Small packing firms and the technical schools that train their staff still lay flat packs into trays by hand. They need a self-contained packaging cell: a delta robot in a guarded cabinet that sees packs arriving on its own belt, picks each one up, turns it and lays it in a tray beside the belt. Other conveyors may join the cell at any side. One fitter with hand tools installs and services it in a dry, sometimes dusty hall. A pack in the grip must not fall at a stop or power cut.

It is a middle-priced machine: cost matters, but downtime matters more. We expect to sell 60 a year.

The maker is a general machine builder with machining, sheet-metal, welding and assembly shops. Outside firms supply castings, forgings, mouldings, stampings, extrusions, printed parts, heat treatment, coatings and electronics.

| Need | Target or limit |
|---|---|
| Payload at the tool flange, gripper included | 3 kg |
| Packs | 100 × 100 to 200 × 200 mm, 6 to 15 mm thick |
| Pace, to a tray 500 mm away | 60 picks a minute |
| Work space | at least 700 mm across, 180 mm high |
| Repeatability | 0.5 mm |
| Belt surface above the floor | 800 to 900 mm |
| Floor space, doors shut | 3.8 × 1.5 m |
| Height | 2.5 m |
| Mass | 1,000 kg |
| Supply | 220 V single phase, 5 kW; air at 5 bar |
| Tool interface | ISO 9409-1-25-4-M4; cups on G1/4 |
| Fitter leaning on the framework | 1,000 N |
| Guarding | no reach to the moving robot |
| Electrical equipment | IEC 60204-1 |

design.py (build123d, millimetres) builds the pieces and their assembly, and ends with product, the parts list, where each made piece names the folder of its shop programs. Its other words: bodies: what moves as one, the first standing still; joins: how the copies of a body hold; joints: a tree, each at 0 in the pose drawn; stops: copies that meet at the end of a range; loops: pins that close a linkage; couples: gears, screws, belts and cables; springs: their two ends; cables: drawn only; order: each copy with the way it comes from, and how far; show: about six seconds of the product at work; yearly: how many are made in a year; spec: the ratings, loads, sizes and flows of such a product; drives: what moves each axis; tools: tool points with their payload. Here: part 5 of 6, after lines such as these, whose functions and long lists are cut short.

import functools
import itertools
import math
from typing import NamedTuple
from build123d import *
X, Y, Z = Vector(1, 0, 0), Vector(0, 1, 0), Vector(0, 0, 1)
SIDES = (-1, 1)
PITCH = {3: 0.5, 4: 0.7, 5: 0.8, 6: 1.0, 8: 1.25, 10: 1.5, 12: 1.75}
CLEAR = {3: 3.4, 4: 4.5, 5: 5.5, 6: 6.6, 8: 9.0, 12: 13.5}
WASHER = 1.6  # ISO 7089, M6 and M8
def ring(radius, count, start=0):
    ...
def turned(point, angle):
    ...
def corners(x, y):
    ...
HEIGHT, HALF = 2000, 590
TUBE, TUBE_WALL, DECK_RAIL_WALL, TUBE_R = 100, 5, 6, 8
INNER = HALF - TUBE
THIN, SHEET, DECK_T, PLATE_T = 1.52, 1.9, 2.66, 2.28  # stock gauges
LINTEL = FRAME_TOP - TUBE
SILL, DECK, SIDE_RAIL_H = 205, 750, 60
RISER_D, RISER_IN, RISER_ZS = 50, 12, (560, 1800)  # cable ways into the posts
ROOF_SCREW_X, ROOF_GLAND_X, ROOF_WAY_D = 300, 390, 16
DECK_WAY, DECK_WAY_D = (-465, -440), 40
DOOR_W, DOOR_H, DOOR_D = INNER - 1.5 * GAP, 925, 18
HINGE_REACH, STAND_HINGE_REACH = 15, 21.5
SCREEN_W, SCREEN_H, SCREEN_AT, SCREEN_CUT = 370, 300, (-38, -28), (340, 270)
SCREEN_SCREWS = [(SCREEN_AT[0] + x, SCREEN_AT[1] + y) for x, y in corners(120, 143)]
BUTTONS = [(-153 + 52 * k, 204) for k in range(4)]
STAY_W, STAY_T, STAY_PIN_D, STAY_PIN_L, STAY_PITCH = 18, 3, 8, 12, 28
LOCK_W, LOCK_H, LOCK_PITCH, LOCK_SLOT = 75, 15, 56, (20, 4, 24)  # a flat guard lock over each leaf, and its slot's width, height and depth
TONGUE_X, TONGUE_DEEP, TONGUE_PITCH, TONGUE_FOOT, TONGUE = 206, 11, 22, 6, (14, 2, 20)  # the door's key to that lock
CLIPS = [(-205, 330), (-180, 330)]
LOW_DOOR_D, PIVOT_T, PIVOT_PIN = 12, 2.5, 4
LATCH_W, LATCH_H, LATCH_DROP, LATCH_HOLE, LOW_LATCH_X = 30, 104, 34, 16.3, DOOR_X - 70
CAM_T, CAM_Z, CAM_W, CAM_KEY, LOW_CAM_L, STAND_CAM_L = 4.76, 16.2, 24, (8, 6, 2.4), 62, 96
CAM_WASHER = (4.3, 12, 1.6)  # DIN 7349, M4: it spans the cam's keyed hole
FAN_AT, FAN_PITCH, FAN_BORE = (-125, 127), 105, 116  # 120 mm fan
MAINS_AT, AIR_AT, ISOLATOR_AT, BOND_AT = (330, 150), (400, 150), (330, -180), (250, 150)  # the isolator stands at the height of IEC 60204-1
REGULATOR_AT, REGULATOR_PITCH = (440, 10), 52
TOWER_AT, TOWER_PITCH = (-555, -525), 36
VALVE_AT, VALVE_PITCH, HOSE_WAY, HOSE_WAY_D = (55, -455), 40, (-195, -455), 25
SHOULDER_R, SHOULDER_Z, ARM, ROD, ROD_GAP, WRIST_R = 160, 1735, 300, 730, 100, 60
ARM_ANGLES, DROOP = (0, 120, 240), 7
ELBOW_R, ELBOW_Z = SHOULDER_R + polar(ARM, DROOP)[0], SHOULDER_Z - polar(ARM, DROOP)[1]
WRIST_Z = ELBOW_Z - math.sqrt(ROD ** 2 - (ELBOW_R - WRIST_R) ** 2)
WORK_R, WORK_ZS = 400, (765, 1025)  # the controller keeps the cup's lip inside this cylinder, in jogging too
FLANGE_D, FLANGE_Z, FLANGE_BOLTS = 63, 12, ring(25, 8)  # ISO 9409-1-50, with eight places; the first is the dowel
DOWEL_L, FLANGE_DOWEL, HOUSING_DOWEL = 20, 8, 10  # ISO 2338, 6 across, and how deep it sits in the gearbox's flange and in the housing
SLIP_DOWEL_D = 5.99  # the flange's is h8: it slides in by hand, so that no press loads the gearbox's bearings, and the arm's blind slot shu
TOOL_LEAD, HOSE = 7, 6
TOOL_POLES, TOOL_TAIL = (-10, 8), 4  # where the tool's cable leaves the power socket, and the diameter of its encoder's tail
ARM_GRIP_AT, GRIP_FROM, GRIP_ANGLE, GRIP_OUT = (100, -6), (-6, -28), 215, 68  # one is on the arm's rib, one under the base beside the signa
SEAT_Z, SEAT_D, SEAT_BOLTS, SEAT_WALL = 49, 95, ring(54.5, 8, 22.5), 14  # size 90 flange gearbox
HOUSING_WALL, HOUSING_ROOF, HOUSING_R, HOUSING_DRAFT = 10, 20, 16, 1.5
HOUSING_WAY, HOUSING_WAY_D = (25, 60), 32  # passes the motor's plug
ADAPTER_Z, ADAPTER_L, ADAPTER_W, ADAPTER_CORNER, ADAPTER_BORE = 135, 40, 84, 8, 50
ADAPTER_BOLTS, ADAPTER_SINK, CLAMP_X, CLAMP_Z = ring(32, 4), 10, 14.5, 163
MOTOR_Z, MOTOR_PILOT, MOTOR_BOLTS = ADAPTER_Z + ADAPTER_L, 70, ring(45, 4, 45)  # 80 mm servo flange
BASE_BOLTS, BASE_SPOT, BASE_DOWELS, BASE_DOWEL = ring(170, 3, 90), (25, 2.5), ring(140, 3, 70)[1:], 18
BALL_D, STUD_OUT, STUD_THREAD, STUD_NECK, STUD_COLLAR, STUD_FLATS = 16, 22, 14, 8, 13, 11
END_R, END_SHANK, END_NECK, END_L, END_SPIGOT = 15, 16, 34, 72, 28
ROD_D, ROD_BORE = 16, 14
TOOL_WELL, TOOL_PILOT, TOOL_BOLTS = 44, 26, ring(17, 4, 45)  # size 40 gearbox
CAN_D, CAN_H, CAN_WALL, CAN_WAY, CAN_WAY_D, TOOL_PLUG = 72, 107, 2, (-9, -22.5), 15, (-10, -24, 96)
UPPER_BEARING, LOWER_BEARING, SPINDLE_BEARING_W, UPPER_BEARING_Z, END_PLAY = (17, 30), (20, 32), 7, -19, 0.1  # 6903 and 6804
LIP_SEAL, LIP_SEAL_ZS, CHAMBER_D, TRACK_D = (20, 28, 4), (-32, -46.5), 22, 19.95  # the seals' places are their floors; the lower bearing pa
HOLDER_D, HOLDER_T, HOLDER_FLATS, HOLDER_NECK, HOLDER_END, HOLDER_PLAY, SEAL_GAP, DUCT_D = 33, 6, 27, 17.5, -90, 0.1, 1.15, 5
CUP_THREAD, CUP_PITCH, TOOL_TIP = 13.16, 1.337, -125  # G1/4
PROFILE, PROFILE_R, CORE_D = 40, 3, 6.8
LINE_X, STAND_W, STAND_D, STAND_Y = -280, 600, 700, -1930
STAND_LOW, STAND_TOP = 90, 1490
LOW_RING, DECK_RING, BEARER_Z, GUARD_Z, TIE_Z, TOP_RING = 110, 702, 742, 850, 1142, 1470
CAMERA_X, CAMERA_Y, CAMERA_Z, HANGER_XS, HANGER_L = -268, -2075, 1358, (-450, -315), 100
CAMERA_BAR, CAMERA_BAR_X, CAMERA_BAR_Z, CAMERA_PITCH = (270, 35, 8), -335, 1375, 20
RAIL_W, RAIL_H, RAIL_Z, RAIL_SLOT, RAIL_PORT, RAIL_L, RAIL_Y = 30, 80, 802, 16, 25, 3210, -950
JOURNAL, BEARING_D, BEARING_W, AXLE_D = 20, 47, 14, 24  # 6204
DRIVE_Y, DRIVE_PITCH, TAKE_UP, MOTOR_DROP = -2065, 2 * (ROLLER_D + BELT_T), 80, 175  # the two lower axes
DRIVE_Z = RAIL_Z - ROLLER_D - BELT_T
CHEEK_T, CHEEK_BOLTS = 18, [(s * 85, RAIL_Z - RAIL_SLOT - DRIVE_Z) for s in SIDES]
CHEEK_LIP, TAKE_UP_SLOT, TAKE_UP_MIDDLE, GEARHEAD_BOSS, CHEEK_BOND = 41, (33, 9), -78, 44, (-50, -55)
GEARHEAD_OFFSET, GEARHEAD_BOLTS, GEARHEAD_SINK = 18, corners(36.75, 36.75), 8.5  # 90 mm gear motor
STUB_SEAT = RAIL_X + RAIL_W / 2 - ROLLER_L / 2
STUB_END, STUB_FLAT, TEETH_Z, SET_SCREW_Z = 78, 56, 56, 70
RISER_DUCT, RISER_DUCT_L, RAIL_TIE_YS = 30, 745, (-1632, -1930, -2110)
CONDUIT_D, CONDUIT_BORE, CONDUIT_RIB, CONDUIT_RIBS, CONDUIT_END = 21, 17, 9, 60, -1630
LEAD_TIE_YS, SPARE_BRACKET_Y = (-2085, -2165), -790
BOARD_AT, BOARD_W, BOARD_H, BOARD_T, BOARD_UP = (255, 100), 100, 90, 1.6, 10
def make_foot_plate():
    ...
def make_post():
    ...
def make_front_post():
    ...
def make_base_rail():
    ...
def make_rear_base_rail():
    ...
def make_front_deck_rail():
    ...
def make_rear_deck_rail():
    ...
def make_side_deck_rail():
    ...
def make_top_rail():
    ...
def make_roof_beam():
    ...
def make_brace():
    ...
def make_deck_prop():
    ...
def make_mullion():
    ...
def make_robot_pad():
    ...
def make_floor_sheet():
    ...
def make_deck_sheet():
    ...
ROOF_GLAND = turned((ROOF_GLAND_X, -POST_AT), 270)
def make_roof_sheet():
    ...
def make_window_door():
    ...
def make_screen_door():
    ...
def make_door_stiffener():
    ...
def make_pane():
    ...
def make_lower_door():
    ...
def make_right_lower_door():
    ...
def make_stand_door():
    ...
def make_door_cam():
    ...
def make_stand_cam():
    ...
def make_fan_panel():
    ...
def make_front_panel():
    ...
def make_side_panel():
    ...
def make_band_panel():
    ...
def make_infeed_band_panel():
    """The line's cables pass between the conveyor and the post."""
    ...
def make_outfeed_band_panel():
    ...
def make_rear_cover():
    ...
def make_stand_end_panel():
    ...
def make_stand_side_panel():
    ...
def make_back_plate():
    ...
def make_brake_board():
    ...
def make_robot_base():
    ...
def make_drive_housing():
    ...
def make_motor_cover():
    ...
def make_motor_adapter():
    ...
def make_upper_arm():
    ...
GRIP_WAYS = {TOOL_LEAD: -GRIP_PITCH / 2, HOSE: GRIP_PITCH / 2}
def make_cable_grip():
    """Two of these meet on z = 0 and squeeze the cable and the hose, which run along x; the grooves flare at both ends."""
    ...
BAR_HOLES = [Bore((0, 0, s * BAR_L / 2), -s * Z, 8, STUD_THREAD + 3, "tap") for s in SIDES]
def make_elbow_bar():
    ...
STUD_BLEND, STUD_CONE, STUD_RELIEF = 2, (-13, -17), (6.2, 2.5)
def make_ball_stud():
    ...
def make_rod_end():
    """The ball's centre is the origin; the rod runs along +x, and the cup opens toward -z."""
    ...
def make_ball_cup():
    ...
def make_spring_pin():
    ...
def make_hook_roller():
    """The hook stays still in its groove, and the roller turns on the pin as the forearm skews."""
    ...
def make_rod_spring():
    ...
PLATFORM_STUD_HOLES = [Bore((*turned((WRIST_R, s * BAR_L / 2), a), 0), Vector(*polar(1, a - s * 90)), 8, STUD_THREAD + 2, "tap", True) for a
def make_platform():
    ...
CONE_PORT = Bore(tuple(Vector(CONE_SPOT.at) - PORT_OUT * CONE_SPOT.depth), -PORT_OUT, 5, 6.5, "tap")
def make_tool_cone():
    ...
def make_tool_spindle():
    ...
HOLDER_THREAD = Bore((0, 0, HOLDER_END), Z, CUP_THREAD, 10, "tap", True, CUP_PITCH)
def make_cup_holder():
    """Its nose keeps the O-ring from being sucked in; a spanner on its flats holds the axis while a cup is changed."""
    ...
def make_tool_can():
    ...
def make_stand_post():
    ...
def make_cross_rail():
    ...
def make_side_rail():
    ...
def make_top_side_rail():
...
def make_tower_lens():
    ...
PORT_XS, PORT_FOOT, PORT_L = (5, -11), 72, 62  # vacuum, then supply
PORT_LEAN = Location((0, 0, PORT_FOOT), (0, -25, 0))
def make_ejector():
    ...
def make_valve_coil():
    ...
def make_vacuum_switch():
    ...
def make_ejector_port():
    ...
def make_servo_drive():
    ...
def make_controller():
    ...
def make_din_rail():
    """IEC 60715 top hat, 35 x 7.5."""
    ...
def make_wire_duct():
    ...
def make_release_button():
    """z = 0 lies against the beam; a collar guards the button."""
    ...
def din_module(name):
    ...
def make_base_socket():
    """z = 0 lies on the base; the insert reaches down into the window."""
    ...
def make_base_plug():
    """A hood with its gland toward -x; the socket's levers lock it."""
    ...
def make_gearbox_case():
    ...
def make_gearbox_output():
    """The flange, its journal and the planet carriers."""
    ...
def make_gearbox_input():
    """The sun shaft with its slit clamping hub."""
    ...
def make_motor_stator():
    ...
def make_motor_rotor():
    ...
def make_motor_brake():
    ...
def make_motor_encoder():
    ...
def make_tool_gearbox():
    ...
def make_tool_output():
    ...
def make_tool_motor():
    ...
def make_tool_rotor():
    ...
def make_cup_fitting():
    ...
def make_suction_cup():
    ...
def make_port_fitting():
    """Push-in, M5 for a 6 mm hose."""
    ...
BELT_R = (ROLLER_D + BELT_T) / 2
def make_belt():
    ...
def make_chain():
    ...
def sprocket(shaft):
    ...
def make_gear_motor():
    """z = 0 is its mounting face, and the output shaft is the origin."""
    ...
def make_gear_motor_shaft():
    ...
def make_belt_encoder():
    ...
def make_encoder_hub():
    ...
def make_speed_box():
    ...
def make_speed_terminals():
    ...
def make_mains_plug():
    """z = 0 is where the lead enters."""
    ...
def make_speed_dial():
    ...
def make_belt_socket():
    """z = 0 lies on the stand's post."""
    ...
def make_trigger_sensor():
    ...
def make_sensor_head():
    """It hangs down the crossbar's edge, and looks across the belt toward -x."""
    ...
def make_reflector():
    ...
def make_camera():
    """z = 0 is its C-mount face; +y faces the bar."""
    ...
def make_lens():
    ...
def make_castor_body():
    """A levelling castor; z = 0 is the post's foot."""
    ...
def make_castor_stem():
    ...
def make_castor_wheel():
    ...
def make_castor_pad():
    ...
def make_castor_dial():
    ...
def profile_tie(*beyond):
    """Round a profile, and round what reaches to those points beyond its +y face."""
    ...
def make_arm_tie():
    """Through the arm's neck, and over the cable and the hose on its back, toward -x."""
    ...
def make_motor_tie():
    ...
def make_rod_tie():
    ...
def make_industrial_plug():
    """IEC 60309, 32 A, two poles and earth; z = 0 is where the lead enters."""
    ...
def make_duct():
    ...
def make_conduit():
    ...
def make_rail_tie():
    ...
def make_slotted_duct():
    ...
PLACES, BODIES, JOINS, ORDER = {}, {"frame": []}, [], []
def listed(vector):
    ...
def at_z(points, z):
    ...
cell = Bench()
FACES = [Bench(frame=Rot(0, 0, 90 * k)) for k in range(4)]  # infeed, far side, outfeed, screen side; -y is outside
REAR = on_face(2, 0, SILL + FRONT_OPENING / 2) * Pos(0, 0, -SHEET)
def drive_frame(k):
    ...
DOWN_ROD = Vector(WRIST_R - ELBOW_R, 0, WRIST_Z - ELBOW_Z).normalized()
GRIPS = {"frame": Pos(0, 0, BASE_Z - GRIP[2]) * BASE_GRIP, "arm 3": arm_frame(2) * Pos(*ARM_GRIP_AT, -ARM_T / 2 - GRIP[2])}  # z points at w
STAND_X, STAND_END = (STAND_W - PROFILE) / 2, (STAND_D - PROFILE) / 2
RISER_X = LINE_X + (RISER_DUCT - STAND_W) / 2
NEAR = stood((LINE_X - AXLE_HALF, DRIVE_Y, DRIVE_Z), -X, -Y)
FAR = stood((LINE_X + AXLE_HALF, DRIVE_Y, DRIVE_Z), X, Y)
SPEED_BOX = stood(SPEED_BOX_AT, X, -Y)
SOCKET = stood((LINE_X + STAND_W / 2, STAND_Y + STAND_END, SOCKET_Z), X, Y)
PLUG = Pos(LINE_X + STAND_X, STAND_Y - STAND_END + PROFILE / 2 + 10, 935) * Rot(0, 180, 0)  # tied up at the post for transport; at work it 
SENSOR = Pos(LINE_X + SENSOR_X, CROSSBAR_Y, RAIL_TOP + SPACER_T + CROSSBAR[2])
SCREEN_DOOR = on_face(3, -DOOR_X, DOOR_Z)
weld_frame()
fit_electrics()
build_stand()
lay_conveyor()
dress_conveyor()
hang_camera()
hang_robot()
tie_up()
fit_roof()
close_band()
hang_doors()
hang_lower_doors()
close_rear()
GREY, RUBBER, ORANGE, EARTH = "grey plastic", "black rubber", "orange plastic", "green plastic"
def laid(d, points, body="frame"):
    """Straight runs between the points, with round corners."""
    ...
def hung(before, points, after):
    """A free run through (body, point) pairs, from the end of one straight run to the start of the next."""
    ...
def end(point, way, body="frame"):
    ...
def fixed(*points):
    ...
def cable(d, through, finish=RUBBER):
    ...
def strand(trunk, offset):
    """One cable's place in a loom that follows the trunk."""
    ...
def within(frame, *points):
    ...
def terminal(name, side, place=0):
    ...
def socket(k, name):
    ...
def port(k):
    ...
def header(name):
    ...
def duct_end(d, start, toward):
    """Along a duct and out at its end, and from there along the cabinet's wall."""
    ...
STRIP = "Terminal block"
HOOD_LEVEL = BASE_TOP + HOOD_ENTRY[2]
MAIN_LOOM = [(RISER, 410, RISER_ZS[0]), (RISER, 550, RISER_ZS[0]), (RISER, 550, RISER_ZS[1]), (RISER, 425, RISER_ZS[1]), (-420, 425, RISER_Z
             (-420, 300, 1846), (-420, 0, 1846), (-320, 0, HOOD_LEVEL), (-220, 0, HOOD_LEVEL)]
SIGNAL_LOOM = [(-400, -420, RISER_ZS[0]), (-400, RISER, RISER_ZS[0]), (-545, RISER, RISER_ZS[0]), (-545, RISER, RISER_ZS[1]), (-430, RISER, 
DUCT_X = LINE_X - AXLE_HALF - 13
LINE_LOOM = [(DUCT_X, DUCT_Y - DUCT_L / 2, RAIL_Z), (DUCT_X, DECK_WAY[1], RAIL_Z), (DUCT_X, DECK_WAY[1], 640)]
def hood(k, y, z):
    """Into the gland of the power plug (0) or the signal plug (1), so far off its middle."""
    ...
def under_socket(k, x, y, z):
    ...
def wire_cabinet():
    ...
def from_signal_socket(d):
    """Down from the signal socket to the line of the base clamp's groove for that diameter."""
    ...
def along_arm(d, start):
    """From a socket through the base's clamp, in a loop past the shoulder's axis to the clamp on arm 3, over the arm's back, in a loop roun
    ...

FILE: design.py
def wire_robot():
    """The cell's cables end in the two plugs, and the robot's own begin at its sockets: all four motors on the power socket, all four encoders on the signal socket."""
    for k in range(3):
        x, way, z = 13.5 - 9 * k, HOUSING_WAY[0], SEAT_Z + HOUSING_WAY[1] - 3
        power = within(drive_frame(k), (140, way + 5, z), (56, way + 5, z), (56, way + 5, 185), (49, 14, 220), (49, 14, MOTOR_Z + 72))
        signal = within(drive_frame(k), (140, way - 5, z), (56, way - 5, z), (56, way - 5, 165), (49, -12, 225), (49, -12, MOTOR_Z + 140))
        cable(8, laid(8, duct_end(8, socket(k, "motor"), -1) + strand(MAIN_LOOM, (x, 0, 0)) + hood(0, 8 - 8 * k, 3)), ORANGE)
        cable(6, laid(6, duct_end(6, socket(k, "encoder"), -1) + strand(MAIN_LOOM, (x, 0, -9)) + hood(1, 6 - 6 * k, -5)))
        cable(8, laid(8, under_socket(0, (0, -20, 20)[k], 0, power[0].Z) + power), ORANGE)
        cable(6, laid(6, under_socket(1, (8, -20, 20)[k], 8, signal[0].Z) + signal))
    d, plug = TOOL_LEAD, Vector(TOOL_PLUG) + Z * WRIST_Z
    under_loom = [(-180, -8, HOOD_LEVEL - 13), (-135, 18, HOOD_LEVEL - 13)]
    cable(d, laid(d, duct_end(d, socket(3, "motor"), -1) + strand(MAIN_LOOM, (-13.5, 0, 0)) + under_loom + hood(0, -4, -5)), ORANGE)
    corner = from_signal_socket(d)[-1]
    run = along_arm(d, under_socket(0, *TOOL_POLES, corner.Z) + [corner])
    # The wrist's service loop arches inward over the can, and is still slack with the rod plumb at the edge of the work.
    arch = within(Rot(0, 0, ARM_ANGLES[2]), (235, 54, 1418), (110, 42, 1428), (15, 26, 1385), (5, 9, 1295))
    cable(d, hung(run, list(zip(("rod 3b", "rod 3b", "platform", "platform"), arch)), laid(d, [plug + Z * 44, plug], "platform")))


def wire_tool_encoder():
    """Its screened pairs leave the hybrid cable in a sealed shrink boot, on the still side of the base's clamp, and pass the signal plug."""
    boot = within(GRIPS["frame"], (-GRIP_OUT / 2, GRIP_WAYS[TOOL_LEAD], 0))
    cable(6, laid(6, duct_end(6, socket(3, "encoder"), -1) + strand(MAIN_LOOM, (0, 0, -15)) + hood(1, 4, 3)))
    cable(TOOL_TAIL, laid(TOOL_TAIL, from_signal_socket(TOOL_LEAD) + boot))


def wire_doors():
    for k, (start, (x, y), target) in enumerate(zip((port(1), terminal(STRIP, -1, -5)), CLIPS, ((-130, 80, 17), (*BUTTONS[0], 45)))):
        riser = strand(MAIN_LOOM[:5], (5 - 10 * k, 0, 9))[:4]
        drop = riser[-1] + X * (65 - 10 * k)
        run = laid(6, duct_end(6, start, -1) + riser + [drop, (drop.X, drop.Y, 1480)])
        bight = [("frame", (drop.X - 4, drop.Y, 1100)), ("screen door", within(SCREEN_DOOR, (x, y + 85, 55))[0])]  # slack for the door's whole swing
        on_door = within(SCREEN_DOOR, (x, y + 20, THIN + 6), (x, y - 30, THIN + 6), (*target[:2], 100), target)
        cable(6, hung(run, bight, laid(6, on_door, "screen door")))
    for a, b in zip(BUTTONS, BUTTONS[1:]):
        cable(3, laid(3, within(SCREEN_DOOR, (a[0] + 5, a[1], 45), (a[0] + 5, a[1], 62), (b[0] - 5, b[1], 62), (b[0] - 5, b[1], 45)), "screen door"))
    back, z, run = DOOR_D + LOCK_W - HALF, LINTEL - LOCK_H / 2, INNER - 14

    def lock(k, s):
        return within(FACES[k].frame, (s * 40, back, z), (s * 40, -run, z), (s * 85, -run, z - 32), (s * run, -run, z - 32))
    cable(5, laid(5, duct_end(5, terminal("Safety relay", -1, 5), 1) + strand(SIGNAL_LOOM, (0, 0, 9)) + [(-360, -run + 20, z - 32)] + lock(0, -1)[2::-1]), GREY)
    for k, face in enumerate(FACES):
        cable(5, laid(5, within(face.frame, (-20, back, z), (-20, -run, z), (20, -run, z), (20, back, z))), GREY)
        if k:
            cable(5, laid(5, lock(k - 1, 1) + lock(k, -1)[2::-1]), GREY)


def wire_roof():
    x, y = ROOF_GLAND
    run = laid(5, duct_end(5, header("roof"), 1) + strand(SIGNAL_LOOM, (0, 0, -9)) + [(-430, y, RISER_ZS[1]), (x, y, RISER_ZS[1]), (x, y, HEIGHT + 24)])
    cable(5, hung(run, fixed((x, y - 20, HEIGHT + 46), (x - 3, y - 65, HEIGHT + 28)), end((TOWER_AT[0] + 3, TOWER_AT[1] + 11, HEIGHT + 14), -Y)))
    valve = Vector(*VALVE_AT, HEIGHT)
    lying = fixed((-445, -500, HEIGHT + 12), (-300, -490, HEIGHT + 3), (-150, -485, HEIGHT + 4))
    cable(5, hung(end((TOWER_AT[0] + 11, TOWER_AT[1] + 3, HEIGHT + 16), X), lying, end(valve + Vector(-47, 0, 38), X)))
    x, y = HOSE_WAY
    loops = ([(4, 151), (-54, 169), (-115, 140), (-161, 62)], [(-14, 145), (-82, 117), (-165, 62)])
    hoses = []
    for s, port_x, loop in zip((1, -1), PORT_XS, loops):
        mouth, out = within(Pos(valve + X * port_x) * PORT_LEAN, (0, 0, PORT_L), (0, 0, PORT_L + 10))
        under = ([(-400, -400, 1940), (-400, -260, 1846), (-400, -45, 1846), (-310, -34, HOOD_LEVEL + 3), *hood(1, -4, 3)] if s > 0 else
                 [(-420, y - 4, 1940), *strand(SIGNAL_LOOM, (9, 0, 0))[::-1], (-400, -300, 215), (-400, 440, 215), *within(REAR, (*AIR_AT, 80), (*AIR_AT, 14))])
        hoses.append(hung(end(mouth, out - mouth), fixed(*[(u, y + 4 * s, HEIGHT + z) for u, z in loop]), laid(6, [(x, y + 4 * s, HEIGHT + 4), (x, y + 4 * s, 1940), *under])))
    out = -CONE_PORT.along
    fitting = Vector(CONE_PORT.at) + Z * WRIST_Z + out * 18
    low = within(Rot(0, 0, ARM_ANGLES[2]), Vector(ELBOW_R, ROD_GAP / 2 + 30, ELBOW_Z) + DOWN_ROD * 560)
    cable(6, hung(along_arm(HOSE, from_signal_socket(HOSE)), [("rod 3b", low[0]), ("platform", fitting + out * 85 + Z * 50), ("platform", fitting + out * 55 + Z * 5)], end(fitting, -out, "platform")))
    for hose in hoses:
        cable(6, hose)
    x, y = REGULATOR_AT
    cable(6, laid(6, within(REAR, (x - 36, y + 14, -23), (x - 72, y + 14, -23), (*AIR_AT, -85), (*AIR_AT, -24))))


def wire_line():
    post, riser = LINE_X - STAND_X, Vector(RISER_X, STAND_Y + (STAND_D + RISER_DUCT) / 2)
    level = STAND_TOP + CONDUIT_D / 2
    trunk = [(riser.X, -2205, level), (riser.X, CONDUIT_END, level), (riser.X, riser.Y, level + 12), (riser.X, riser.Y, 480)]
    for k, s in enumerate(SIDES):
        top = Vector(CAMERA_X + s * 9, CAMERA_Y, CAMERA_Z + 46)
        up = [top, top + Z * 38, top + Vector(0, -130 - s * 5, 38), (post + 90, -2205 - s * 5, level + s * 4)]
        loom = strand(LINE_LOOM, (0, 0, s * 4.2))
        loop = [(DUCT_X - 8, riser.Y - 5 + s * 4, 480 - s * 4), (DUCT_X - 4, riser.Y - 5 + s * 4, loom[0].Z)]
        cable(8, laid(8, up + strand(trunk, (0, 0, s * 4.2)) + loop + loom[1:] + duct_end(8, port(2 + k), 1)[::-1]))
    encoder = [(LINE_X + AXLE_HALF + CHEEK_T + 8, y, DRIVE_Z) for y in (DRIVE_Y + DRIVE_PITCH / 2 + 29, -1780)] + [(-500, -1780, DRIVE_Z)]
    sensor = within(SENSOR, (-24, 11, 10), (-330, 11, 10))
    for k, (s, start) in enumerate(zip(SIDES, (encoder, sensor))):
        loom = strand(LINE_LOOM, (s * 7, 0, 0))
        side = [(-500 + 7 * k, y, RAIL_Z + 10) for y in (-1690, -1585)]
        cable(5, laid(5, start + side + loom + duct_end(5, port(4 + k), 1)[::-1]))
    loom, inlet = strand(LINE_LOOM, (4, 0, -12)), SOCKET.position + Vector(26, 25, 60)
    feed = [inlet, (inlet.X, inlet.Y, DECK_RING), (loom[0].X, inlet.Y, DECK_RING), (loom[0].X, inlet.Y, loom[0].Z)]
    cable(7.5, laid(7.5, feed + loom[1:] + duct_end(7.5, terminal("Belt contactor", 1, -5), 1)[::-1]), GREY)
    lug, z = within(FAR, (CHEEK_BOND[0] + 4.5, CHEEK_BOND[1], CHEEK_T + 1))[0], BEARER_Z - 10
    cable(4, laid(4, [lug, lug + X * 35, (lug.X + 35, lug.Y, z), (lug.X + 35, inlet.Y - 55, z), (inlet.X, inlet.Y - 55, z), inlet - Y * 55]), EARTH)
    box = SPEED_BOX.position
    swag = fixed((-328, -2410, 547), (-246, -2385, 400), (-139, -2350, 271), (-36, -2320, 178), (6, -2300, 112), (50, -2298, 80), (100, -2284, 86), (108, -2240, 108),
                 (62, -2205, 135), (34, -2205, 215), (30, -2205, 330), (30, -2208, 760), (30, -2208, 870))
    hank = fixed(*[(x, -2208 + 2 * k, 904 + z) for k, (x, z) in enumerate(ring(28, 4, 90))], (26, -2200, 940), (14, -2216, 962))
    cable(7, hung(end(box + Vector(70, 10, -36), (0.3, 0.1, -1)), swag + hank, end(PLUG.position, -Z)))
    motor = within(NEAR, (GEARHEAD_OFFSET + 57, -MOTOR_DROP, -150))[0]
    slack, drop = fixed((-250, -2425, 725), (-75, -2380, 745), (-34, -2316, 822), (-46, -2262, 842)), fixed((-50, -2040, 810), (-56, -2060, 670), (-66, -2095, 595), (-150, -2135, 570))
    tied = laid(7, [(LINE_X + STAND_X - 24, y, GUARD_Z - 8) for y in LEAD_TIE_YS[::-1]])
    cable(7, hung(hung(end(box + Vector(86, 0, 10), X), slack, tied), drop, end(motor, -X)))


wire_cabinet()
wire_robot()
wire_doors()
wire_roof()
wire_line()
wire_tool_encoder()

def shoulders(x, y, z):
    assert math.hypot(x, y) <= WORK_R and WORK_ZS[0] <= z <= WORK_ZS[1]
    angles = {}
    for k, a in enumerate(ARM_ANGLES):
        out, side = turned((x, y), -a)
        out, down = out + WRIST_R - SHOULDER_R, SHOULDER_Z - z + TOOL_TIP
        reach = math.hypot(out, down)
        angles[f"shoulder {k + 1}"] = round(math.degrees(math.atan2(down, out) - math.acos((ARM ** 2 + reach ** 2 + side ** 2 - ROD ** 2) / (2 * ARM * reach))) - DROOP, 1)
    return angles


PICK_Z, PLACE_Z, CARRY_Z, HOME_Z = RAIL_Z + BELT_R + 12, DECK + 20, 930, WRIST_Z + TOOL_TIP
BELT_SPEED = 300
PATH = [((LINE_X, -200, CARRY_Z), 0, 0.5), ((LINE_X, -150, PICK_Z), 0, 0.3), ((LINE_X, -100, CARRY_Z), 0, 0.3), ((250, 150, CARRY_Z), 180, 0.6), ((250, 150, PLACE_Z), 180, 0.3),
        ((250, 150, CARRY_Z), 180, 0.3), ((LINE_X, 100, CARRY_Z), 0, 0.6), ((LINE_X, 150, PICK_Z), 0, 0.3), ((LINE_X, 200, CARRY_Z), 0, 0.3), ((250, -150, CARRY_Z), -180, 0.6),
        ((250, -150, PLACE_Z), -180, 0.3), ((250, -150, CARRY_Z), -180, 0.3), ((0, 0, HOME_Z), 0, 0.6)]
SHOW = [{"move": {**shoulders(*at), "tool": turn, "belt": round(BELT_SPEED * sum(p[2] for p in PATH[:k + 1]))}, "seconds": seconds} for k, (at, turn, seconds) in enumerate(PATH)]


def copies(piece, shape):
    return [place * shape for place in PLACES[piece]]


if __name__ == "__main__":
    assembly = Compound(children=[
        *copies("Foot plate", make_foot_plate()),  # Foot plate
        *copies("Front post", make_front_post()),  # Front post
        *copies("Post", make_post()),  # Post
        *copies("Base rail", make_base_rail()),  # Base rail
        *copies("Rear base rail", make_rear_base_rail()),  # Rear base rail
        *copies("Front deck rail", make_front_deck_rail()),  # Front deck rail
        *copies("Rear deck rail", make_rear_deck_rail()),  # Rear deck rail
        *copies("Side deck rail", make_side_deck_rail()),  # Side deck rail
        *copies("Top rail", make_top_rail()),  # Top rail
        *copies("Brace", make_brace()),  # Brace
        *copies("Roof beam", make_roof_beam()),  # Roof beam
        *copies("Robot pad", make_robot_pad()),  # Robot pad
        *copies("Deck prop", make_deck_prop()),  # Deck prop
        *copies("Mullion", make_mullion()),  # Mullion
        *copies("Floor sheet", make_floor_sheet()),  # Floor sheet
        *copies("Deck sheet", make_deck_sheet()),  # Deck sheet
        *copies("Roof sheet", make_roof_sheet()),  # Roof sheet
        *copies("Front panel", make_front_panel()),  # Front panel
        *copies("Side panel", make_side_panel()),  # Side panel
        *copies("Rear cover", make_rear_cover()),  # Rear cover
        *copies("Fan panel", make_fan_panel()),  # Fan panel
        *copies("Band panel", make_band_panel()),  # Band panel
        *copies("Infeed band panel", make_infeed_band_panel()),  # Infeed band panel
        *copies("Outfeed band panel", make_outfeed_band_panel()),  # Outfeed band panel
        *copies("Window door", make_window_door()),  # Window door
        *copies("Screen door", make_screen_door()),  # Screen door
        *copies("Door stiffener", make_door_stiffener()),  # Door stiffener
        *copies("Pane", make_pane()),  # Pane
        *copies("Lower door", make_lower_door()),  # Lower door
        *copies("Right lower door", make_right_lower_door()),  # Right lower door
        *copies("Door cam", make_door_cam()),  # Door cam
        *copies("Back plate", make_back_plate()),  # Back plate
        *copies("Brake board", make_brake_board()),  # Brake board
        *copies("Robot base", make_robot_base()),  # Robot base
        *copies("Drive housing", make_drive_housing()),  # Drive housing
        *copies("Motor adapter", make_motor_adapter()),  # Motor adapter
        *copies("Motor cover", make_motor_cover()),  # Motor cover
        *copies("Upper arm", make_upper_arm()),  # Upper arm
        *copies("Cable grip", make_cable_grip()),  # Cable grip
        *copies("Elbow bar", make_elbow_bar()),  # Elbow bar
        *copies("Ball stud", make_ball_stud()),  # Ball stud
        *copies("Rod end", make_rod_end()),  # Rod end
        *copies("Ball cup", make_ball_cup()),  # Ball cup
        *copies("Spring pin", make_spring_pin()),  # Spring pin
        *copies("Hook roller", make_hook_roller()),  # Hook roller
        *copies("Rod spring", make_rod_spring()),  # Rod spring
        *copies("Platform", make_platform()),  # Platform
        *copies("Tool cone", make_tool_cone()),  # Tool cone
        *copies("Tool spindle", make_tool_spindle()),  # Tool spindle
        *copies("Cup holder", make_cup_holder()),  # Cup holder
        *copies("Tool can", make_tool_can()),  # Tool can
        *copies("Stand post", make_stand_post()),  # Stand post
        *copies("Cross rail", make_cross_rail()),  # Cross rail
        *copies("Side rail", make_side_rail()),  # Side rail
        *copies("Top side rail", make_top_side_rail()),  # Top side rail
        *copies("Hanger", make_hanger()),  # Hanger
        *copies("Camera bar", make_camera_bar()),  # Camera bar
        *copies("Stand door", make_stand_door()),  # Stand door
        *copies("Stand end panel", make_stand_end_panel()),  # Stand end panel
        *copies("Stand side panel", make_stand_side_panel()),  # Stand side panel
        *copies("Stand cam", make_stand_cam()),  # Stand cam
        *copies("Conveyor rail", make_conveyor_rail()),  # Conveyor rail
        *copies("Tie rod", make_tie_rod()),  # Tie rod
        *copies("Slider bed", make_slider_bed()),  # Slider bed
        *copies("End block", make_end_block()),  # End block
        *copies("Roller", make_roller()),  # Roller
        *copies("End axle", make_end_axle()),  # End axle
        *copies("Take up axle", make_take_up_axle()),  # Take up axle
        *copies("Stub shaft", make_stub_shaft()),  # Stub shaft
        *copies("Drive plate", make_drive_plate()),  # Drive plate
        *copies("Bearing plate", make_bearing_plate()),  # Bearing plate
        *copies("Chain guard", make_chain_guard()),  # Chain guard
        *copies("Guard window", make_guard_window()),  # Guard window
        *copies("Nip guard", make_nip_guard()),  # Nip guard
        *copies("Speed bracket", make_speed_bracket()),  # Speed bracket
        *copies("Side guide", make_side_guide()),  # Side guide
        *copies("Crossbar", make_crossbar()),  # Crossbar
        *copies("Crossbar spacer", make_crossbar_spacer()),  # Crossbar spacer
        *copies("Gearbox case", make_gearbox_case()),  # Gearbox case
        *copies("Gearbox output", make_gearbox_output()),  # Gearbox output
        *copies("Gearbox input", make_gearbox_input()),  # Gearbox input
        *copies("Output bearing", bush(50, 72, 0, 15)),  # Output bearing
        *copies("Output seal", bush(FLANGE_D, 80, 0, 7)),  # Output seal
        *copies("Motor stator", make_motor_stator()),  # Motor stator
        *copies("Motor rotor", make_motor_rotor()),  # Motor rotor
        *copies("Motor brake", make_motor_brake()),  # Motor brake
        *copies("Motor encoder", make_motor_encoder()),  # Motor encoder
        *copies("Power socket", make_base_socket()),  # Power socket
        *copies("Power plug", make_base_plug()),  # Power plug
        *copies("Signal socket", make_base_socket()),  # Signal socket
        *copies("Signal plug", make_base_plug()),  # Signal plug
        *copies("Carbon rod", bush(ROD_BORE, ROD_D, 0, ROD - 2 * END_L)),  # Carbon rod
        *copies("Tool gearbox", make_tool_gearbox()),  # Tool gearbox
        *copies("Tool gearbox output", make_tool_output()),  # Tool gearbox output
        *copies("Tool motor", make_tool_motor()),  # Tool motor
        *copies("Tool motor rotor", make_tool_rotor()),  # Tool motor rotor
        *copies("Spindle bearing inner ring", bush(LOWER_BEARING[0], 23.8, 0, SPINDLE_BEARING_W)),  # Spindle bearing inner ring
        *copies("Spindle bearing outer ring", bush(23.9, LOWER_BEARING[1], 0, SPINDLE_BEARING_W)),  # Spindle bearing outer ring
        *copies("Upper spindle bearing inner ring", bush(UPPER_BEARING[0], 21.2, 0, SPINDLE_BEARING_W)),  # Upper spindle bearing inner ring
        *copies("Upper spindle bearing outer ring", bush(21.3, UPPER_BEARING[1], 0, SPINDLE_BEARING_W)),  # Upper spindle bearing outer ring
        *copies("Lip seal", lip_seal(*LIP_SEAL)),  # Lip seal
        *copies("Spindle O ring", o_ring(9.5, 1.5)),  # Spindle O ring
        *copies("Port fitting", make_port_fitting()),  # Port fitting
        *copies("Cup fitting", make_cup_fitting()),  # Cup fitting
        *copies("Suction cup", make_suction_cup()),  # Suction cup
        *copies("Ejector", make_ejector()),  # Ejector
        *copies("Valve coil", make_valve_coil()),  # Valve coil
        *copies("Vacuum switch", make_vacuum_switch()),  # Vacuum switch
        *copies("Ejector port", make_ejector_port()),  # Ejector port
        *copies("Air regulator", make_air_regulator()),  # Air regulator
        *copies("Air inlet", make_air_inlet()),  # Air inlet
        *copies("Tower foot", make_tower_foot()),  # Tower foot
        *copies("Tower lens", make_tower_lens()),  # Tower lens
        *copies("Shoulder servo drive", make_servo_drive()),  # Shoulder servo drive
        *copies("Tool servo drive", make_servo_drive()),  # Tool servo drive
        *copies("Controller", make_controller()),  # Controller
        *copies("DIN rail", make_din_rail()),  # DIN rail
        *copies("Wire duct", make_wire_duct()),  # Wire duct
        *copies("Breaker", din_module("Breaker")),  # Breaker
        *copies("Supply breaker", din_module("Supply breaker")),  # Supply breaker
        *copies("Mains filter", din_module("Mains filter")),  # Mains filter
        *copies("Contactor", din_module("Contactor")),  # Contactor
        *copies("Belt contactor", din_module("Belt contactor")),  # Belt contactor
        *copies("Power supply", din_module("Power supply")),  # Power supply
        *copies("Safety relay", din_module("Safety relay")),  # Safety relay
        *copies("Delay relay", din_module("Delay relay")),  # Delay relay
        *copies("Terminal block", din_module("Terminal block")),  # Terminal block
        *copies("Earth lug", bush(4.3, 10, 0, 1)),  # Earth lug
        *copies("Isolator", make_isolator()),  # Isolator
        *copies("Isolator block", make_isolator_block()),  # Isolator block
        *copies("Mains gland", gland(20, 24, 12)),  # Mains gland
        *copies("Roof gland", gland(12, 15, 6)),  # Roof gland
        *copies("Post grommet", grommet(RISER_D, TUBE_WALL)),  # Post grommet
        *copies("Deck grommet", grommet(DECK_WAY_D, DECK_T)),  # Deck grommet
        *copies("Housing grommet", grommet(HOUSING_WAY_D, HOUSING_WALL)),  # Housing grommet
        *copies("Can grommet", grommet(CAN_WAY_D, CAN_WALL, 1)),  # Can grommet
        *copies("Loom saddle", make_loom_saddle()),  # Loom saddle
        *copies("Cable clip", make_cable_clip()),  # Cable clip
        *copies("Roof grommet", grommet(HOSE_WAY_D, SHEET)),  # Roof grommet
        *copies("Fan", make_fan()),  # Fan
        *copies("Fan filter", make_fan_filter()),  # Fan filter
        *copies("Touch screen", make_screen()),  # Touch screen
        *copies("Stop button", make_stop_button()),  # Stop button
        *copies("Reset button", make_push_button()),  # Reset button
        *copies("Start button", make_push_button()),  # Start button
        *copies("Halt button", make_push_button()),  # Halt button
        *copies("Release button", make_release_button()),  # Release button
        *copies("Door lock", make_door_lock()),  # Door lock
        *copies("Door tongue", make_door_tongue()),  # Door tongue
        *copies("Hinge fixed leaf", hinge_leaf(HINGE_REACH, False)),  # Hinge fixed leaf
        *copies("Hinge moving leaf", hinge_leaf(HINGE_REACH, True)),  # Hinge moving leaf
        *copies("Stand hinge fixed leaf", hinge_leaf(STAND_HINGE_REACH, False)),  # Stand hinge fixed leaf
        *copies("Stand hinge moving leaf", hinge_leaf(STAND_HINGE_REACH, True)),  # Stand hinge moving leaf
        *copies("Pivot plate", make_pivot_plate()),  # Pivot plate
        *copies("Stay foot", make_stay_foot()),  # Stay foot
        *copies("Stay arm", make_stay_arm()),  # Stay arm
        *copies("Stay pin", shoulder_screw(6, STAY_PIN_D, STAY_PIN_L)),  # Stay pin
        *copies("Pull", make_pull()),  # Pull
        *copies("Latch case", make_latch_case()),  # Latch case
        *copies("Latch lever", make_latch_lever()),  # Latch lever
        *copies("Door stop", bush(CLEAR[5], 2 * (PROFILE / 2 - LOW_DOOR_D), 0, 9)),  # Door stop
        *copies("Belt", make_belt()),  # Belt
        *copies("Chain", make_chain()),  # Chain
        *copies("Roller sprocket", sprocket(JOURNAL)),  # Roller sprocket
        *copies("Motor sprocket", sprocket(15)),  # Motor sprocket
        *copies("Gear motor", make_gear_motor()),  # Gear motor
        *copies("Gear motor shaft", make_gear_motor_shaft()),  # Gear motor shaft
        *copies("Belt encoder", make_belt_encoder()),  # Belt encoder
        *copies("Belt encoder hub", make_encoder_hub()),  # Belt encoder hub
        *copies("Bearing inner ring", bush(JOURNAL, 28.6, 0, BEARING_W)),  # Bearing inner ring
        *copies("Bearing outer ring", bush(28.7, BEARING_D, 0, BEARING_W)),  # Bearing outer ring
        *copies("Speed controller", make_speed_box()),  # Speed controller
        *copies("Belt socket", make_belt_socket()),  # Belt socket
        *copies("Speed terminals", make_speed_terminals()),  # Speed terminals
        *copies("Mains plug", make_mains_plug()),  # Mains plug
        *copies("Speed dial", make_speed_dial()),  # Speed dial
        *copies("Trigger sensor", make_trigger_sensor()),  # Trigger sensor
        *copies("Sensor head", make_sensor_head()),  # Sensor head
        *copies("Reflector", make_reflector()),  # Reflector
        *copies("Camera", make_camera()),  # Camera
        *copies("Lens", make_lens()),  # Lens
        *copies("Plug tie", profile_tie((20, 44, 9), (-20, 44, 9))),  # Plug tie
        *copies("Rail tie", make_rail_tie()),  # Rail tie
        *copies("Lead tie", profile_tie((20, 20, 3), (-4, 28, 4), (-12, 28, 4), (-20, 20, 3))),  # Lead tie
        *copies("Arm tie", make_arm_tie()),  # Arm tie
        *copies("Motor tie", make_motor_tie()),  # Motor tie
        *copies("Rod tie", make_rod_tie()),  # Rod tie
        *copies("Industrial plug", make_industrial_plug()),  # Industrial plug
        *copies("Rail grommet", grommet(ROOF_WAY_D, TUBE_WALL, 0.7)),  # Rail grommet
        *copies("Toothed washer", bush(4.3, 8, 0, 0.5)),  # Toothed washer
        *copies("Nut M4", lock_nut(4, 7, 3.2)),  # Nut M4
        *copies("Cable duct", make_duct()),  # Cable duct
        *copies("Slotted duct", make_slotted_duct()),  # Slotted duct

        *copies("Conduit", make_conduit()),  # Conduit
        *copies("Castor stem", make_castor_stem()),  # Castor stem
        *copies("Castor body", make_castor_body()),  # Castor body
        *copies("Castor wheel", make_castor_wheel()),  # Castor wheel
        *copies("Castor pad", make_castor_pad()),  # Castor pad
        *copies("Castor dial", make_castor_dial()),  # Castor dial
        *copies("Corner bracket", make_corner_bracket()),  # Corner bracket
        *copies("Hammer nut M5", hammer_nut(5)),  # Hammer nut M5
        *copies("Hammer nut M6", hammer_nut(6)),  # Hammer nut M6
        *copies("Clinch nut M4", clinch_nut(4)),  # Clinch nut M4
        *copies("Clinch nut M5", clinch_nut(5)),  # Clinch nut M5
        *copies("Clinch nut M6", clinch_nut(6)),  # Clinch nut M6
        *copies("Heavy washer M4", bush(*CAM_WASHER[:2], 0, CAM_WASHER[2])),  # Heavy washer M4
        *copies("Washer M6", bush(6.4, 12, 0, WASHER)),  # Washer M6
        *copies("Washer M8", bush(8.4, 16, 0, WASHER)),  # Washer M8
        *copies("Washer M12", bush(13, 24, 0, BASE_SPOT[1])),  # Washer M12
        *copies("Standoff", bush(3, 4.2, 0, BOARD_UP)),  # Standoff
        *copies("Lock nut M12", lock_nut(12, 17, 5)),  # Lock nut M12
        *copies("Lock nut M16", lock_nut(16, 22, 5)),  # Lock nut M16
        *copies("Lock nut M20", lock_nut(20, 26, 5)),  # Lock nut M20
        *copies("Ring nut M22", lock_nut(22, 28, 7)),  # Ring nut M22
        *copies("Dowel 4x10", dowel(4, 10)),  # Dowel 4x10
        *copies("Dowel 6x20", dowel(6, DOWEL_L)),  # Dowel 6x20
        *copies("Slip dowel 6x20", dowel(SLIP_DOWEL_D, DOWEL_L)),  # Slip dowel 6x20
        *copies("Dowel 8x30", dowel(8, 30)),  # Dowel 8x30
        *copies("E clip", make_e_clip()),  # E clip
        *copies("Circlip", make_circlip()),  # Circlip
        *copies("Plug M10x10", set_screw(10, 10)),  # Plug M10x10
        *copies("Screw M3x6", cap_screw(3, 6)),  # Screw M3x6
        *copies("Screw M3x10", cap_screw(3, 10)),  # Screw M3x10
        *copies("Screw M4x12", cap_screw(4, 12)),  # Screw M4x12
        *copies("Screw M4x20", cap_screw(4, 20)),  # Screw M4x20
        *copies("Screw M4x25", cap_screw(4, 25)),  # Screw M4x25
        *copies("Screw M4x45", cap_screw(4, 45)),  # Screw M4x45
        *copies("Screw M5x16", cap_screw(5, 16)),  # Screw M5x16
        *copies("Screw M5x20", cap_screw(5, 20)),  # Screw M5x20
        *copies("Screw M5x40", cap_screw(5, 40)),  # Screw M5x40
        *copies("Screw M6x12", cap_screw(6, 12)),  # Screw M6x12
        *copies("Screw M6x16", cap_screw(6, 16)),  # Screw M6x16
        *copies("Screw M6x25", cap_screw(6, 25)),  # Screw M6x25
        *copies("Screw M6x30", cap_screw(6, 30)),  # Screw M6x30
        *copies("Screw M6x35", cap_screw(6, 35)),  # Screw M6x35
        *copies("Screw M6x80", cap_screw(6, 80)),  # Screw M6x80
        *copies("Screw M8x40", cap_screw(8, 40)),  # Screw M8x40
        *copies("Screw M12x45", cap_screw(12, 45)),  # Screw M12x45
        *copies("Button screw M4x6", button_screw(4, 6)),  # Button screw M4x6
        *copies("Button screw M4x8", button_screw(4, 8)),  # Button screw M4x8
        *copies("Button screw M4x10", button_screw(4, 10)),  # Button screw M4x10
        *copies("Button screw M5x10", button_screw(5, 10)),  # Button screw M5x10
        *copies("Button screw M8x20", button_screw(8, 20)),  # Button screw M8x20
        *copies("Button screw M8x30", button_screw(8, 30)),  # Button screw M8x30
        *copies("Sunk screw M5x10", sunk_screw(5, 10)),  # Sunk screw M5x10
        *copies("Set screw M6x10", set_screw(6, 10)),  # Set screw M6x10
    ])


def made(folder, material, finish, **more):
    return {"folder": folder, "material": material, "finish": finish, **more}


def bought(name, finish=None, material=None, grams=None, **more):
    return {key: value for key, value in {"bought": name, "finish": finish, "material": material, "grams": grams, **more}.items() if value}


def thread(d, at, along, length, pitch=None, male=False):
    return {"male": male, "d": d, "pitch": pitch or PITCH[d], "from": listed(at), "to": listed(Vector(at) + along * length)}


def tapped(d, points, along, length):
    return [thread(d, p, along, length) for p in points]


S235, S355, DC01, C45, SS303 = "mild steel S235", "structural steel S355", "steel DC01", "steel C45", "stainless steel 303"
AL6061, AL6063, AL7075 = "aluminium 6061-T6", "aluminium 6063-T6", "aluminium 7075-T6"
WHITE, DARK, SATIN, BLACK = "#dde1e8 paint", "#46464c paint", "#222326 paint", "black plastic"
ANODISED, STEEL = "aluminium", "stainless steel"
GEARBOX = "planetary gearbox size 90, flange output, 25:1, 160 N m, with taper roller bearings 32910 and lip seal"
SERVO = "AC servo motor 220 V 750 W, 2.39 N m, 3000 rpm, 80 flange, with 24 V brake and battery-less multi-turn absolute encoder, 23 bits"
TOOL_DRIVE = "AC servo motor 220 V 100 W with battery-less multi-turn absolute encoder and planetary gearbox size 40, 10:1, keyed shaft"
BELT_MOTOR = "AC gear motor 220 V 120 W, 12.5:1, with thermal cut-out"
SPEED = "motor speed controller 220 V 120 W with switch and fuse"
ENCODER = "hollow-shaft incremental encoder 24 V, 2000 lines, bore 20"
EJECTOR = "vacuum ejector unit with latching 24 V valve (grip and blow-off solenoids), non-return valve, vacuum switch, and push-in ports for supply and vacuum"
TOWER = "three-colour LED signal tower 24 V 3 W, brass inserts in its foot"
CUP = "bellows suction cup 80 with G1/4 fitting and mesh filter"
LATCH = "quarter-turn lever latch with lock"
POWER_PLUG = "heavy-duty connector size 10B, 18 poles and a four-way earth terminal, 500 V 16 A, keyed"
SIGNAL_PLUG = "heavy-duty modular connector size 10B, 24 poles 250 V 10 A and one 6 mm air contact, keyed"
STAY = "sliding door stay 360 with riveted foot"
TRIGGER = "retro-reflective laser sensor 24 V with side-looking head"
CASTOR = "levelling castor 40 with M8 stem"
BARREL = [thread(22, (0, 0, 0), Z, 16, 1.5, True)]

product = {
    "name": "Delta robot packaging cell",
    "yearly": 60,
    "pieces": {
        "Foot plate": made("foot_plate", S235, WHITE),
        "Front post": made("front_post", S235, WHITE),
        "Post": made("post", S235, WHITE),
        "Base rail": made("base_rail", S235, WHITE),
        "Rear base rail": made("rear_base_rail", S235, WHITE),
        "Front deck rail": made("front_deck_rail", S235, WHITE),
        "Rear deck rail": made("rear_deck_rail", S235, WHITE),
        "Side deck rail": made("side_deck_rail", S235, WHITE),
        "Top rail": made("top_rail", S235, WHITE),
        "Brace": made("brace", S235, WHITE),
        "Roof beam": made("roof_beam", S235, WHITE),
        "Robot pad": made("robot_pad", S235, WHITE),
        "Deck prop": made("deck_prop", S235, WHITE),
        "Mullion": made("mullion", S235, WHITE),
        "Floor sheet": made("floor_sheet", DC01, WHITE),
        "Deck sheet": made("deck_sheet", DC01, WHITE),
        "Roof sheet": made("roof_sheet", DC01, WHITE),
        "Front panel": made("front_panel", DC01, WHITE),
        "Side panel": made("side_panel", DC01, WHITE),
        "Rear cover": made("rear_cover", DC01, WHITE),
        "Fan panel": made("fan_panel", DC01, WHITE),
        "Band panel": made("band_panel", DC01, WHITE),
        "Infeed band panel": made("infeed_band_panel", DC01, WHITE),
        "Outfeed band panel": made("outfeed_band_panel", DC01, WHITE),
        "Window door": made("window_door", DC01, WHITE),
        "Screen door": made("screen_door", DC01, WHITE),
        "Door stiffener": made("door_stiffener", S235, WHITE),
        "Pane": made("pane", "PC", "clear"),
        "Lower door": made("lower_door", DC01, WHITE),
        "Right lower door": made("right_lower_door", DC01, WHITE),
        "Door cam": made("door_cam", S355, "zinc steel"),
        "Back plate": made("back_plate", "galvanised steel DX51D", "zinc steel"),
        "Brake board": made("brake_board", "FR4", "green plastic"),
        "Robot base": made("robot_base", AL6061, DARK),
        "Drive housing": made("drive_housing", "aluminium A356", DARK),
        "Motor adapter": made("motor_adapter", AL6061, ANODISED),
        "Motor cover": made("motor_cover", "ABS", "#d2d2d4 plastic"),
        "Upper arm": made("upper_arm", AL6061, SATIN),
        "Cable grip": made("cable_grip", "PA12", BLACK),
        "Elbow bar": made("elbow_bar", AL7075, ANODISED, threads=[thread(8, b.at, b.along, b.depth) for b in BAR_HOLES]),
        "Ball stud": made("ball_stud", "stainless steel 420", STEEL, threads=[thread(8, (0, 0, -STUD_OUT - STUD_RELIEF[1]), -Z, STUD_THREAD - STUD_RELIEF[1], male=True)]),
        "Rod end": made("rod_end", AL6061, ANODISED),
        "Ball cup": made("ball_cup", "acetal (POM)", "white plastic"),
        "Spring pin": made("spring_pin", SS303, STEEL),
        "Hook roller": made("hook_roller", "acetal (POM)", BLACK),
        "Rod spring": made("rod_spring", "stainless steel 304", STEEL),
        "Platform": made("platform", AL6061, SATIN, threads=[thread(8, b.at, b.along, b.depth) for b in PLATFORM_STUD_HOLES]),
        "Tool cone": made("tool_cone", AL6061, SATIN),
        "Tool spindle": made("tool_spindle", "stainless steel 420", STEEL),
        "Cup holder": made("cup_holder", AL6061, ANODISED, threads=[thread(CUP_THREAD, HOLDER_THREAD.at, Z, HOLDER_THREAD.depth, CUP_PITCH)]),
        "Tool can": made("tool_can", "PA12", BLACK),
        "Stand post": made("stand_post", AL6063, ANODISED),
        "Cross rail": made("cross_rail", AL6063, ANODISED),
        "Side rail": made("side_rail", AL6063, ANODISED),
        "Top side rail": made("top_side_rail", AL6063, ANODISED),
        "Hanger": made("hanger", AL6063, ANODISED),
        "Camera bar": made("camera_bar", AL6061, ANODISED),
        "Stand door": made("stand_door", DC01, WHITE),
        "Stand end panel": made("stand_end_panel", DC01, WHITE),
        "Stand side panel": made("stand_side_panel", DC01, WHITE),
        "Stand cam": made("stand_cam", S355, "zinc steel"),
        "Conveyor rail": made("conveyor_rail", AL6063, ANODISED),
        "Tie rod": made("tie_rod", AL6061, "aluminium"),
        "Slider bed": made("slider_bed", "stainless steel 304", STEEL),
        "End block": made("end_block", AL6061, ANODISED),
        "Roller": made("roller", AL6061, "aluminium"),
        "End axle": made("end_axle", C45, "blackened steel"),
        "Take up axle": made("take_up_axle", C45, "blackened steel"),
        "Stub shaft": made("stub_shaft", C45, "blackened steel"),
        "Drive plate": made("drive_plate", AL6061, SATIN),
        "Bearing plate": made("bearing_plate", AL6061, SATIN),
        "Chain guard": made("chain_guard", DC01, SATIN),
        "Guard window": made("guard_window", "PC", "clear"),
        "Nip guard": made("nip_guard", DC01, SATIN),
        "Speed bracket": made("speed_bracket", "stainless steel 304", STEEL),
        "Side guide": made("side_guide", DC01, SATIN),
        "Crossbar": made("crossbar", AL6061, ANODISED),
        "Crossbar spacer": made("crossbar_spacer", AL6061, ANODISED),
        "Gearbox case": bought(GEARBOX, STEEL, "steel", 2100, threads=tapped(5, at_z(ADAPTER_BOLTS, ADAPTER_Z), -Z, 12)),
        "Gearbox output": bought(GEARBOX, STEEL, "steel", 1250, threads=tapped(6, at_z(FLANGE_BOLTS[1:], FLANGE_Z), Z, 12)),
        "Gearbox input": bought(GEARBOX, STEEL, "steel", 220, threads=tapped(5, [(CLAMP_X, 0.75, CLAMP_Z)], Y, 12)),
        "Output bearing": bought(GEARBOX, STEEL, "steel", 180),
        "Output seal": bought(GEARBOX, RUBBER, "rubber NBR", 15),
        "Motor stator": bought(SERVO, BLACK, "steel", 1750),
        "Motor rotor": bought(SERVO, STEEL, "steel", 750),
        "Motor brake": bought(SERVO, BLACK, "steel", 600),
        "Motor encoder": bought(SERVO, BLACK, "PA6", 100),
        "Power socket": bought(POWER_PLUG, "#8c9096 paint", "aluminium", 160),
        "Power plug": bought(POWER_PLUG, "#8c9096 paint", "aluminium", 220),
        "Signal socket": bought(SIGNAL_PLUG, "#8c9096 paint", "aluminium", 160),
        "Signal plug": bought(SIGNAL_PLUG, "#8c9096 paint", "aluminium", 220),
        "Carbon rod": bought("carbon fibre tube 16 x 14, 586 long", BLACK, "carbon fibre", 43),
        "Tool gearbox": bought(TOOL_DRIVE, STEEL, "steel", 220, threads=tapped(4, at_z(TOOL_BOLTS, 0), Z, 10)),
        "Tool gearbox output": bought(TOOL_DRIVE, STEEL, "steel", 90),
        "Tool motor": bought(TOOL_DRIVE, BLACK, "steel", 310),
        "Tool motor rotor": bought(TOOL_DRIVE, STEEL, "steel", 90),
        "Spindle bearing inner ring": bought("BEARING 6804"),
        "Spindle bearing outer ring": bought("BEARING 6804"),
        "Upper spindle bearing inner ring": bought("BEARING 6903"),
        "Upper spindle bearing outer ring": bought("BEARING 6903"),
        "Lip seal": bought("rotary shaft lip seal 20 x 28 x 4, FKM", RUBBER, "rubber FKM", 2),
        "Spindle O ring": bought("ORING 9.5x1.5"),
        "Port fitting": bought("push-in fitting M5 with face seal, for 6 mm hose", STEEL, "brass", 6, threads=[thread(5, (0, 0, 0), -Z, 4, male=True)]),
        "Cup fitting": bought(CUP, ANODISED, "aluminium", 12, threads=[thread(CUP_THREAD, (0, 0, HOLDER_END), Z, 8, CUP_PITCH, True)]),
        "Suction cup": bought(CUP, "#4a7fc4 rubber", "silicone", 28),
        "Ejector": bought(EJECTOR, ANODISED, "aluminium", 170),
        "Valve coil": bought(EJECTOR, BLACK, "PA6", 160),
        "Vacuum switch": bought(EJECTOR, BLACK, "PA6", 40),
        "Ejector port": bought(EJECTOR, BLACK, "PA6", 10),
        "Air regulator": bought("filter regulator 0.5 to 8 bar with shut-off and bracket", GREY, "aluminium", 260),
        "Air inlet": bought("bulkhead push-in union M12 for 6 mm hose", STEEL, "brass", 30, threads=[thread(12, (0, 0, 0), -Z, 14, 1.5, True)]),
        "Tower foot": bought(TOWER, "white plastic", "ABS", 180, threads=tapped(4, [(s * TOWER_PITCH / 2, 0, 0) for s in SIDES], Z, 5)),
        "Tower lens": bought(TOWER, "#e4e4ec plastic", "PC", 70),
        "Shoulder servo drive": bought("AC servo drive 220 V 750 W, 5.5 A rated, 17 A peak, with braking resistor and safe torque off", GREY, "aluminium", 1300),
        "Tool servo drive": bought("AC servo drive 220 V 100 W, 1.6 A rated, 5.8 A peak, with safe torque off", GREY, "aluminium", 1000),
        "Controller": bought("fanless motion and vision controller 24 V 40 W", "dark grey paint", "aluminium", 1900),
        "DIN rail": bought("DIN rail 35 x 7.5, 760 long", "zinc steel", "steel", 245),
        "Wire duct": bought("slotted wiring duct 40 x 80, 660 long", GREY, "PVC", 260),
        "Breaker": bought("circuit breaker, 2 poles, C25, 230 V, DIN clip", "white plastic", "PA6", 240),
        "Supply breaker": bought("circuit breaker, 1 pole and neutral, C6, 230 V, DIN clip", "white plastic", "PA6", 120),
        "Mains filter": bought("mains filter 250 V 25 A, DIN clip", STEEL, "steel", 550),
        "Contactor": bought("contactor 25 A with mirror contact, coil 24 V, DIN clip", GREY, "PA6", 480),
        "Belt contactor": bought("contactor 9 A with mirror contact, coil 24 V, DIN clip", GREY, "PA6", 340),
        "Power supply": bought("power supply 230 V to 24 V 10 A, DIN clip", ANODISED, "aluminium", 1000),
        "Safety relay": bought("two-channel safety relay 24 V, PL e, three safety contacts and a signal contact, monitored reset, DIN clip", "#e8c020 plastic", "PA6", 350),
        "Delay relay": bought("off-delay safety relay 24 V, 0.5 s, four safety contacts 6 A, a break contact and a feedback contact, DIN clip", "#e8c020 plastic", "PA6", 200),
        "Terminal block": bought("terminal strip, 24 ways, 32 A, with fuse terminals, DIN clip", GREY, "PA6", 260),
        "Earth lug": bought("ring terminal M4 for the earth wire", STEEL, "copper", 0.5),
        "Isolator": bought("lockable isolator handle, 22 mm", "#c0281e plastic", "PA6", 60, threads=BARREL),
        "Isolator block": bought("clip-on isolator switch 230 V 32 A, two poles, with earth terminal", GREY, "PA6", 130),
        "Mains gland": bought("cable gland M20", BLACK, "PA6", 12, threads=[thread(20, (0, 0, 0), -Z, 8, 1.5, True)]),
        "Roof gland": bought("GLAND M12", BLACK),
        "Post grommet": bought("grommet 50", RUBBER, "rubber", 5),
        "Deck grommet": bought("grommet 40", RUBBER, "rubber", 3),
        "Housing grommet": bought("split grommet 32", RUBBER, "rubber", 4),
        "Can grommet": bought("split grommet 15", RUBBER, "rubber", 0.7),
        "Loom saddle": bought("cable saddle 52 x 42", "zinc steel", "steel", 30),
        "Cable clip": bought("self-adhesive cable clip for 6 mm", "white plastic", "PA6", 1.5),
        "Roof grommet": bought("grommet 25", RUBBER, "rubber", 1.5),
        "Fan": bought("axial fan 120 x 38, 24 V 5 W", BLACK, "PBT", 280),
        "Fan filter": bought("fan filter guard 120 with captive nuts", BLACK, "ABS", 60, threads=tapped(4, at_z(corners(FAN_PITCH / 2, FAN_PITCH / 2), 0), -Z, 8)),
        "Touch screen": bought("15 inch panel touch monitor 24 V 15 W", BLACK, "aluminium", 2600, threads=tapped(4, [(x - SCREEN_AT[0], y - SCREEN_AT[1], 0) for x, y in SCREEN_SCREWS], -Z, 7.5)),
        "Stop button": bought("emergency stop button 22 mm, two break contacts, 24 V", "#c0281e plastic", "PA6", 60, threads=BARREL),
        "Reset button": bought("push button 22 mm, 24 V, amber", "#c87820 plastic", "PA6", 40, threads=BARREL),
        "Start button": bought("push button 22 mm, 24 V, green", "#1c5a48 plastic", "PA6", 40, threads=BARREL),
        "Halt button": bought("push button 22 mm, two break contacts, 24 V, black", BLACK, "PA6", 40, threads=BARREL),
        "Release button": bought("guarded push button 24 V 3 A, two make contacts, in a surface box", "#e8c020 plastic", "PA6", 80),
        "Door lock": bought("guard-locking safety switch 75 x 75 x 15, 500 N, spring-locked, released by 24 V 0.11 A, two monitoring channels", GREY, "PA6", 200),
        "Door tongue": bought("actuator tongue for a guard-locking switch", STEEL, "steel", 25, threads=tapped(4, [(s * TONGUE_PITCH / 2, 0, 0) for s in SIDES], -Z, TONGUE_FOOT)),
        "Hinge fixed leaf": bought("butt hinge 50 x 50", "chrome", "zinc", 36),
        "Hinge moving leaf": bought("butt hinge 50 x 50", "chrome", "zinc", 30),
        "Stand hinge fixed leaf": bought("profile hinge 63 x 50", "chrome", "zinc", 44),
        "Stand hinge moving leaf": bought("profile hinge 63 x 50", "chrome", "zinc", 38),
        "Pivot plate": bought("concealed pivot hinge plate, pin 4", "zinc steel", "steel", 17),
        "Stay foot": bought(STAY, "zinc steel", "steel", 36, threads=tapped(4, at_z(STAY_SCREWS, 0), -Z, STAY_T)),
        "Stay arm": bought(STAY, "zinc steel", "steel", 98),
        "Stay pin": bought("shoulder screw ISO 7379, 8 x 12, M6", "blackened steel", "steel", 12, threads=[thread(6, (0, 0, 0), -Z, 11, male=True)]),
        "Pull": bought("snap-in recessed pull 112 x 36", "chrome", "ABS", 20),
        "Latch case": bought(LATCH, "#74787c paint", "zinc", 100, threads=[thread(16, (0, 0, 0), Z, 14, 1.5, True), thread(4, (0, 2 * LATCH_DROP, 0), -Z, 4.9)]),
        "Latch lever": bought(LATCH, "chrome", "zinc", 50, threads=[thread(4, (0, 0, CAM_Z + CAM_KEY[2]), -Z, CAM_KEY[2] + 7)]),
        "Door stop": bought("round buffer 16 x 9", BLACK, "PA6", 2),
        "Belt": bought("PVC conveyor belt 290 x 2 with laced joint, 7005 long", "#2c6038 rubber", "fabric, PVC-coated", 4700),
        "Chain": bought("roller chain 06B, 70 links with connecting link", "blackened steel", "steel", 270),
        "Roller sprocket": bought("sprocket 06B, 18 teeth, bore 20", "blackened steel", "steel", 200, threads=tapped(6, [(20, 0, SET_SCREW_Z - TEETH_Z)], -X, 10)),
        "Motor sprocket": bought("sprocket 06B, 18 teeth, bore 15", "blackened steel", "steel", 220, threads=tapped(6, [(20, 0, SET_SCREW_Z - TEETH_Z)], -X, 12.5)),
        "Gear motor": bought(BELT_MOTOR, "dark grey paint", "aluminium", 4600, threads=tapped(6, [(x, y - GEARHEAD_OFFSET, 0) for x, y in GEARHEAD_BOLTS], -Z, 16)),
        "Gear motor shaft": bought(BELT_MOTOR, STEEL, "steel", 100),
        "Belt encoder": bought(ENCODER, BLACK, "aluminium", 130),
        "Belt encoder hub": bought(ENCODER, ANODISED, "aluminium", 40, threads=tapped(6, [(19, 0, SET_SCREW_Z - STUB_SEAT - CHEEK_T)], -X, 9)),
        "Bearing inner ring": bought("BEARING 6204"),
        "Bearing outer ring": bought("BEARING 6204"),
        "Speed controller": bought(SPEED, "#1e64a8 plastic", "ABS", 220),
        "Belt socket": bought("switched surface socket 250 V 10 A with lid and earth terminal", GREY, "PC", 220),
        "Speed terminals": bought(SPEED, BLACK, "ABS", 60),
        "Mains plug": bought("three-pin mains plug 250 V 10 A", BLACK, "PVC", 35),
        "Speed dial": bought(SPEED, BLACK, "ABS", 50),
        "Trigger sensor": bought(TRIGGER, GREY, "ABS", 45),
        "Sensor head": bought(TRIGGER, BLACK, "ABS", 8),
        "Reflector": bought("self-adhesive reflector tape 30 x 6", "white plastic", "acrylic", 0.1),
        "Camera": bought("GigE camera 5 MP, C mount, 24 V 3 W", ANODISED, "aluminium", 110, threads=[thread(25.4, (0, 0, 0), Z, 5, 0.794), *tapped(4, [(s * CAMERA_PITCH / 2, 20, CAMERA_BAR_Z - CAMERA_Z) for s in SIDES], -Y, 6)]),
        "Lens": bought("C-mount lens 8 mm", BLACK, "aluminium", 260, threads=[thread(25.4, (0, 0, 0), Z, 4, 0.794, True)]),
        "Plug tie": bought("cable tie band 4 x 250", "white plastic", "PA6", 1),
        "Rail tie": bought("cable tie band 4 x 250", "white plastic", "PA6", 1),
        "Lead tie": bought("cable tie band 4 x 250", "white plastic", "PA6", 1),
        "Arm tie": bought("cable tie band 2.5 x 150", BLACK, "PA6", 0.3),
        "Motor tie": bought("cable tie band 2.5 x 200", BLACK, "PA6", 0.4),
        "Rod tie": bought("cable tie band 2.5 x 100", BLACK, "PA6", 0.2),
        "Industrial plug": bought("IEC 60309 mains plug 230 V 32 A, two poles and earth", "#2050a0 plastic", "PA6", 230),
        "Rail grommet": bought("grommet 16", RUBBER, "rubber", 1),
        "Toothed washer": bought("toothed lock washer DIN 6797, M4", "zinc steel", "steel", 0.1),
        "Nut M4": bought("ISO4032 M4"),
        "Cable duct": bought("cable duct 40 x 40, self-adhesive", "white plastic", "PVC", 290),
        "Slotted duct": bought("slotted cable duct 30 x 30, self-adhesive", "white plastic", "PVC", 160),
        "Conduit": bought("slit corrugated conduit 17, 540 long", BLACK, "PP", 25),
        "Castor stem": bought(CASTOR, "#8a7040 paint", "steel", 110, threads=[thread(8, (0, 0, 0), Z, 12, male=True)]),
